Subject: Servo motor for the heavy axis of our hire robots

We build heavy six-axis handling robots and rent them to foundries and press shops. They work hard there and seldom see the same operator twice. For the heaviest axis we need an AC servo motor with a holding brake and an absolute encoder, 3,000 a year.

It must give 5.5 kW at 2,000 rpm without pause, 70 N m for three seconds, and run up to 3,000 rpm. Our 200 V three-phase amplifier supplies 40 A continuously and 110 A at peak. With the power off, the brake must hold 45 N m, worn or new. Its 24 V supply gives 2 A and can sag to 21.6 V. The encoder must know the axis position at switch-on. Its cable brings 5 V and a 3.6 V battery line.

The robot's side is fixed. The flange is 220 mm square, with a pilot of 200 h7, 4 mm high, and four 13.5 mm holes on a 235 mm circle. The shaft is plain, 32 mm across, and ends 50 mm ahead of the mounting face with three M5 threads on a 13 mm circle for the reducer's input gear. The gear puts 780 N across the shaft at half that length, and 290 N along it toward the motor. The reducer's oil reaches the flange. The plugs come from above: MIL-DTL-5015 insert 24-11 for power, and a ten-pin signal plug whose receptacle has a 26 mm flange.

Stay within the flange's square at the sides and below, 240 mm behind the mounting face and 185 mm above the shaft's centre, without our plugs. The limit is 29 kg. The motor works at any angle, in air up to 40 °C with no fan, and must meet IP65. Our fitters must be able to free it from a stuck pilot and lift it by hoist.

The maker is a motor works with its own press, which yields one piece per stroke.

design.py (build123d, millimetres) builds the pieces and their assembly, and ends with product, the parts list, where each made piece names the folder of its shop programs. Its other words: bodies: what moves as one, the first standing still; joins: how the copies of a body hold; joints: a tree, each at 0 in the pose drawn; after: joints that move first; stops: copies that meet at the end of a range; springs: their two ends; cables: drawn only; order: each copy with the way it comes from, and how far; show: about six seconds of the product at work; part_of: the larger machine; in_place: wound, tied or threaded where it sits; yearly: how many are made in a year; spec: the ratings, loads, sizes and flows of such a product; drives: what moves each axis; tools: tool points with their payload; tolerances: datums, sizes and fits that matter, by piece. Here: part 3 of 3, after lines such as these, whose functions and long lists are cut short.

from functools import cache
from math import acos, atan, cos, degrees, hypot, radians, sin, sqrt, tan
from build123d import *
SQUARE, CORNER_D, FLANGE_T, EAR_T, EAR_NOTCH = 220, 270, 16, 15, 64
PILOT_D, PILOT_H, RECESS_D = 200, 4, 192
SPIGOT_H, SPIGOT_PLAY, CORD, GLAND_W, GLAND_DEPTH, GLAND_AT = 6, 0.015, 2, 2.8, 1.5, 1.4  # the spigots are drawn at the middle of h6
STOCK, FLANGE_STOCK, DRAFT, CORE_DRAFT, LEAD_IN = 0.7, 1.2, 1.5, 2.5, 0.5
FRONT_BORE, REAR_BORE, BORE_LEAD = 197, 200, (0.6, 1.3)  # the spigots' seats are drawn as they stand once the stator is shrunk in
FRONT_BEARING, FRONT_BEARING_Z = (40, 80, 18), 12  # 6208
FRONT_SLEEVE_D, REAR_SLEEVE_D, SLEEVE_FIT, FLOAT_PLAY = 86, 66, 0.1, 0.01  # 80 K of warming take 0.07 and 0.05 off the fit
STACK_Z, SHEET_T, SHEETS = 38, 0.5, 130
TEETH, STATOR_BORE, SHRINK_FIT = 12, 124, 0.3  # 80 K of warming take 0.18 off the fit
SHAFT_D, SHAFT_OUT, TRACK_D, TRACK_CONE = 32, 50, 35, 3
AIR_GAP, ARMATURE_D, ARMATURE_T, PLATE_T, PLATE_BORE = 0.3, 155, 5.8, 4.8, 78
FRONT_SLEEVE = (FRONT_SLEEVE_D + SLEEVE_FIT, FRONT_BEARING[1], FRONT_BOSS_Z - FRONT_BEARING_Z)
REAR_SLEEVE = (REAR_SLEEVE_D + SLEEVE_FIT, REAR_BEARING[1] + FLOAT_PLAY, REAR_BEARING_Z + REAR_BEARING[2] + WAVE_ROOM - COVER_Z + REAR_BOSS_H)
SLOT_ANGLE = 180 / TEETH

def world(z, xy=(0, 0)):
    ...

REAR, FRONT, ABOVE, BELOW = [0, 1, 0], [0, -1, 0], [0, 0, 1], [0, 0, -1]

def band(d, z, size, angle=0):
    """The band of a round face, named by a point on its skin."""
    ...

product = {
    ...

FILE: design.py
    "show": [
        {"move": {"brake release": AIR_GAP}, "seconds": 0.4},
        {"move": {"rotor": 900}, "seconds": 2.6},
        {"move": {"rotor": 0}, "seconds": 2.6},
        {"move": {"brake release": 0}, "seconds": 0.4},
    ],
    "tolerances": {  # the spigots are H7/h6, with the housing's seats gauged once the stator is in; the three shrink fits lie evenly about their drawn sizes
        "Front flange": {"features": [band(PILOT_D, -PILOT_H / 2, "h7"), band(FRONT_BORE - SPIGOT_PLAY, FLANGE_T + SPIGOT_H - 2 * LEAD_IN, "js6"), band(FRONT_SLEEVE_D, FRONT_BEARING_Z + FRONT_SLEEVE[2] / 2, "JS7")]},
        "Rear cover": {"features": [band(REAR_BORE - SPIGOT_PLAY, 2 * LEAD_IN - SPIGOT_H, "js6"), band(REAR_SLEEVE_D, 0, "JS7")]},
        "Housing": {"features": [band(FRONT_BORE, SPIGOT_H, "H7"), band(REAR_BORE, STACK_Z, "H7")]},
        "Front bearing sleeve": {"features": [band(FRONT_SLEEVE[0], FRONT_SLEEVE[2] / 2, "js6")]},
        "Rear bearing sleeve": {"features": [band(REAR_SLEEVE[0], REAR_SLEEVE[2] / 2, "js6")]},
        "Stator sheet": {"features": [band(REAR_BORE + SHRINK_FIT, SHEET_T / 2, [-0.065, 0.065], SLOT_ANGLE)]},
    },
    "spec": {
        "grams": 28200, "size": [SQUARE, 275, 277], "mates": [["Front flange-1", "PCD 235"]], "volts": 200, "watts": 5500, "ip": 65,
        "loads": [{"on": "Shaft-1", "newtons": 780, "way": BELOW, "at": world(-SHAFT_OUT / 2)}, {"on": "Shaft-1", "newtons": 290, "way": REAR, "at": world(-SHAFT_OUT)}, {"joint": "rotor", "newton_metres": 70}],
    },
}
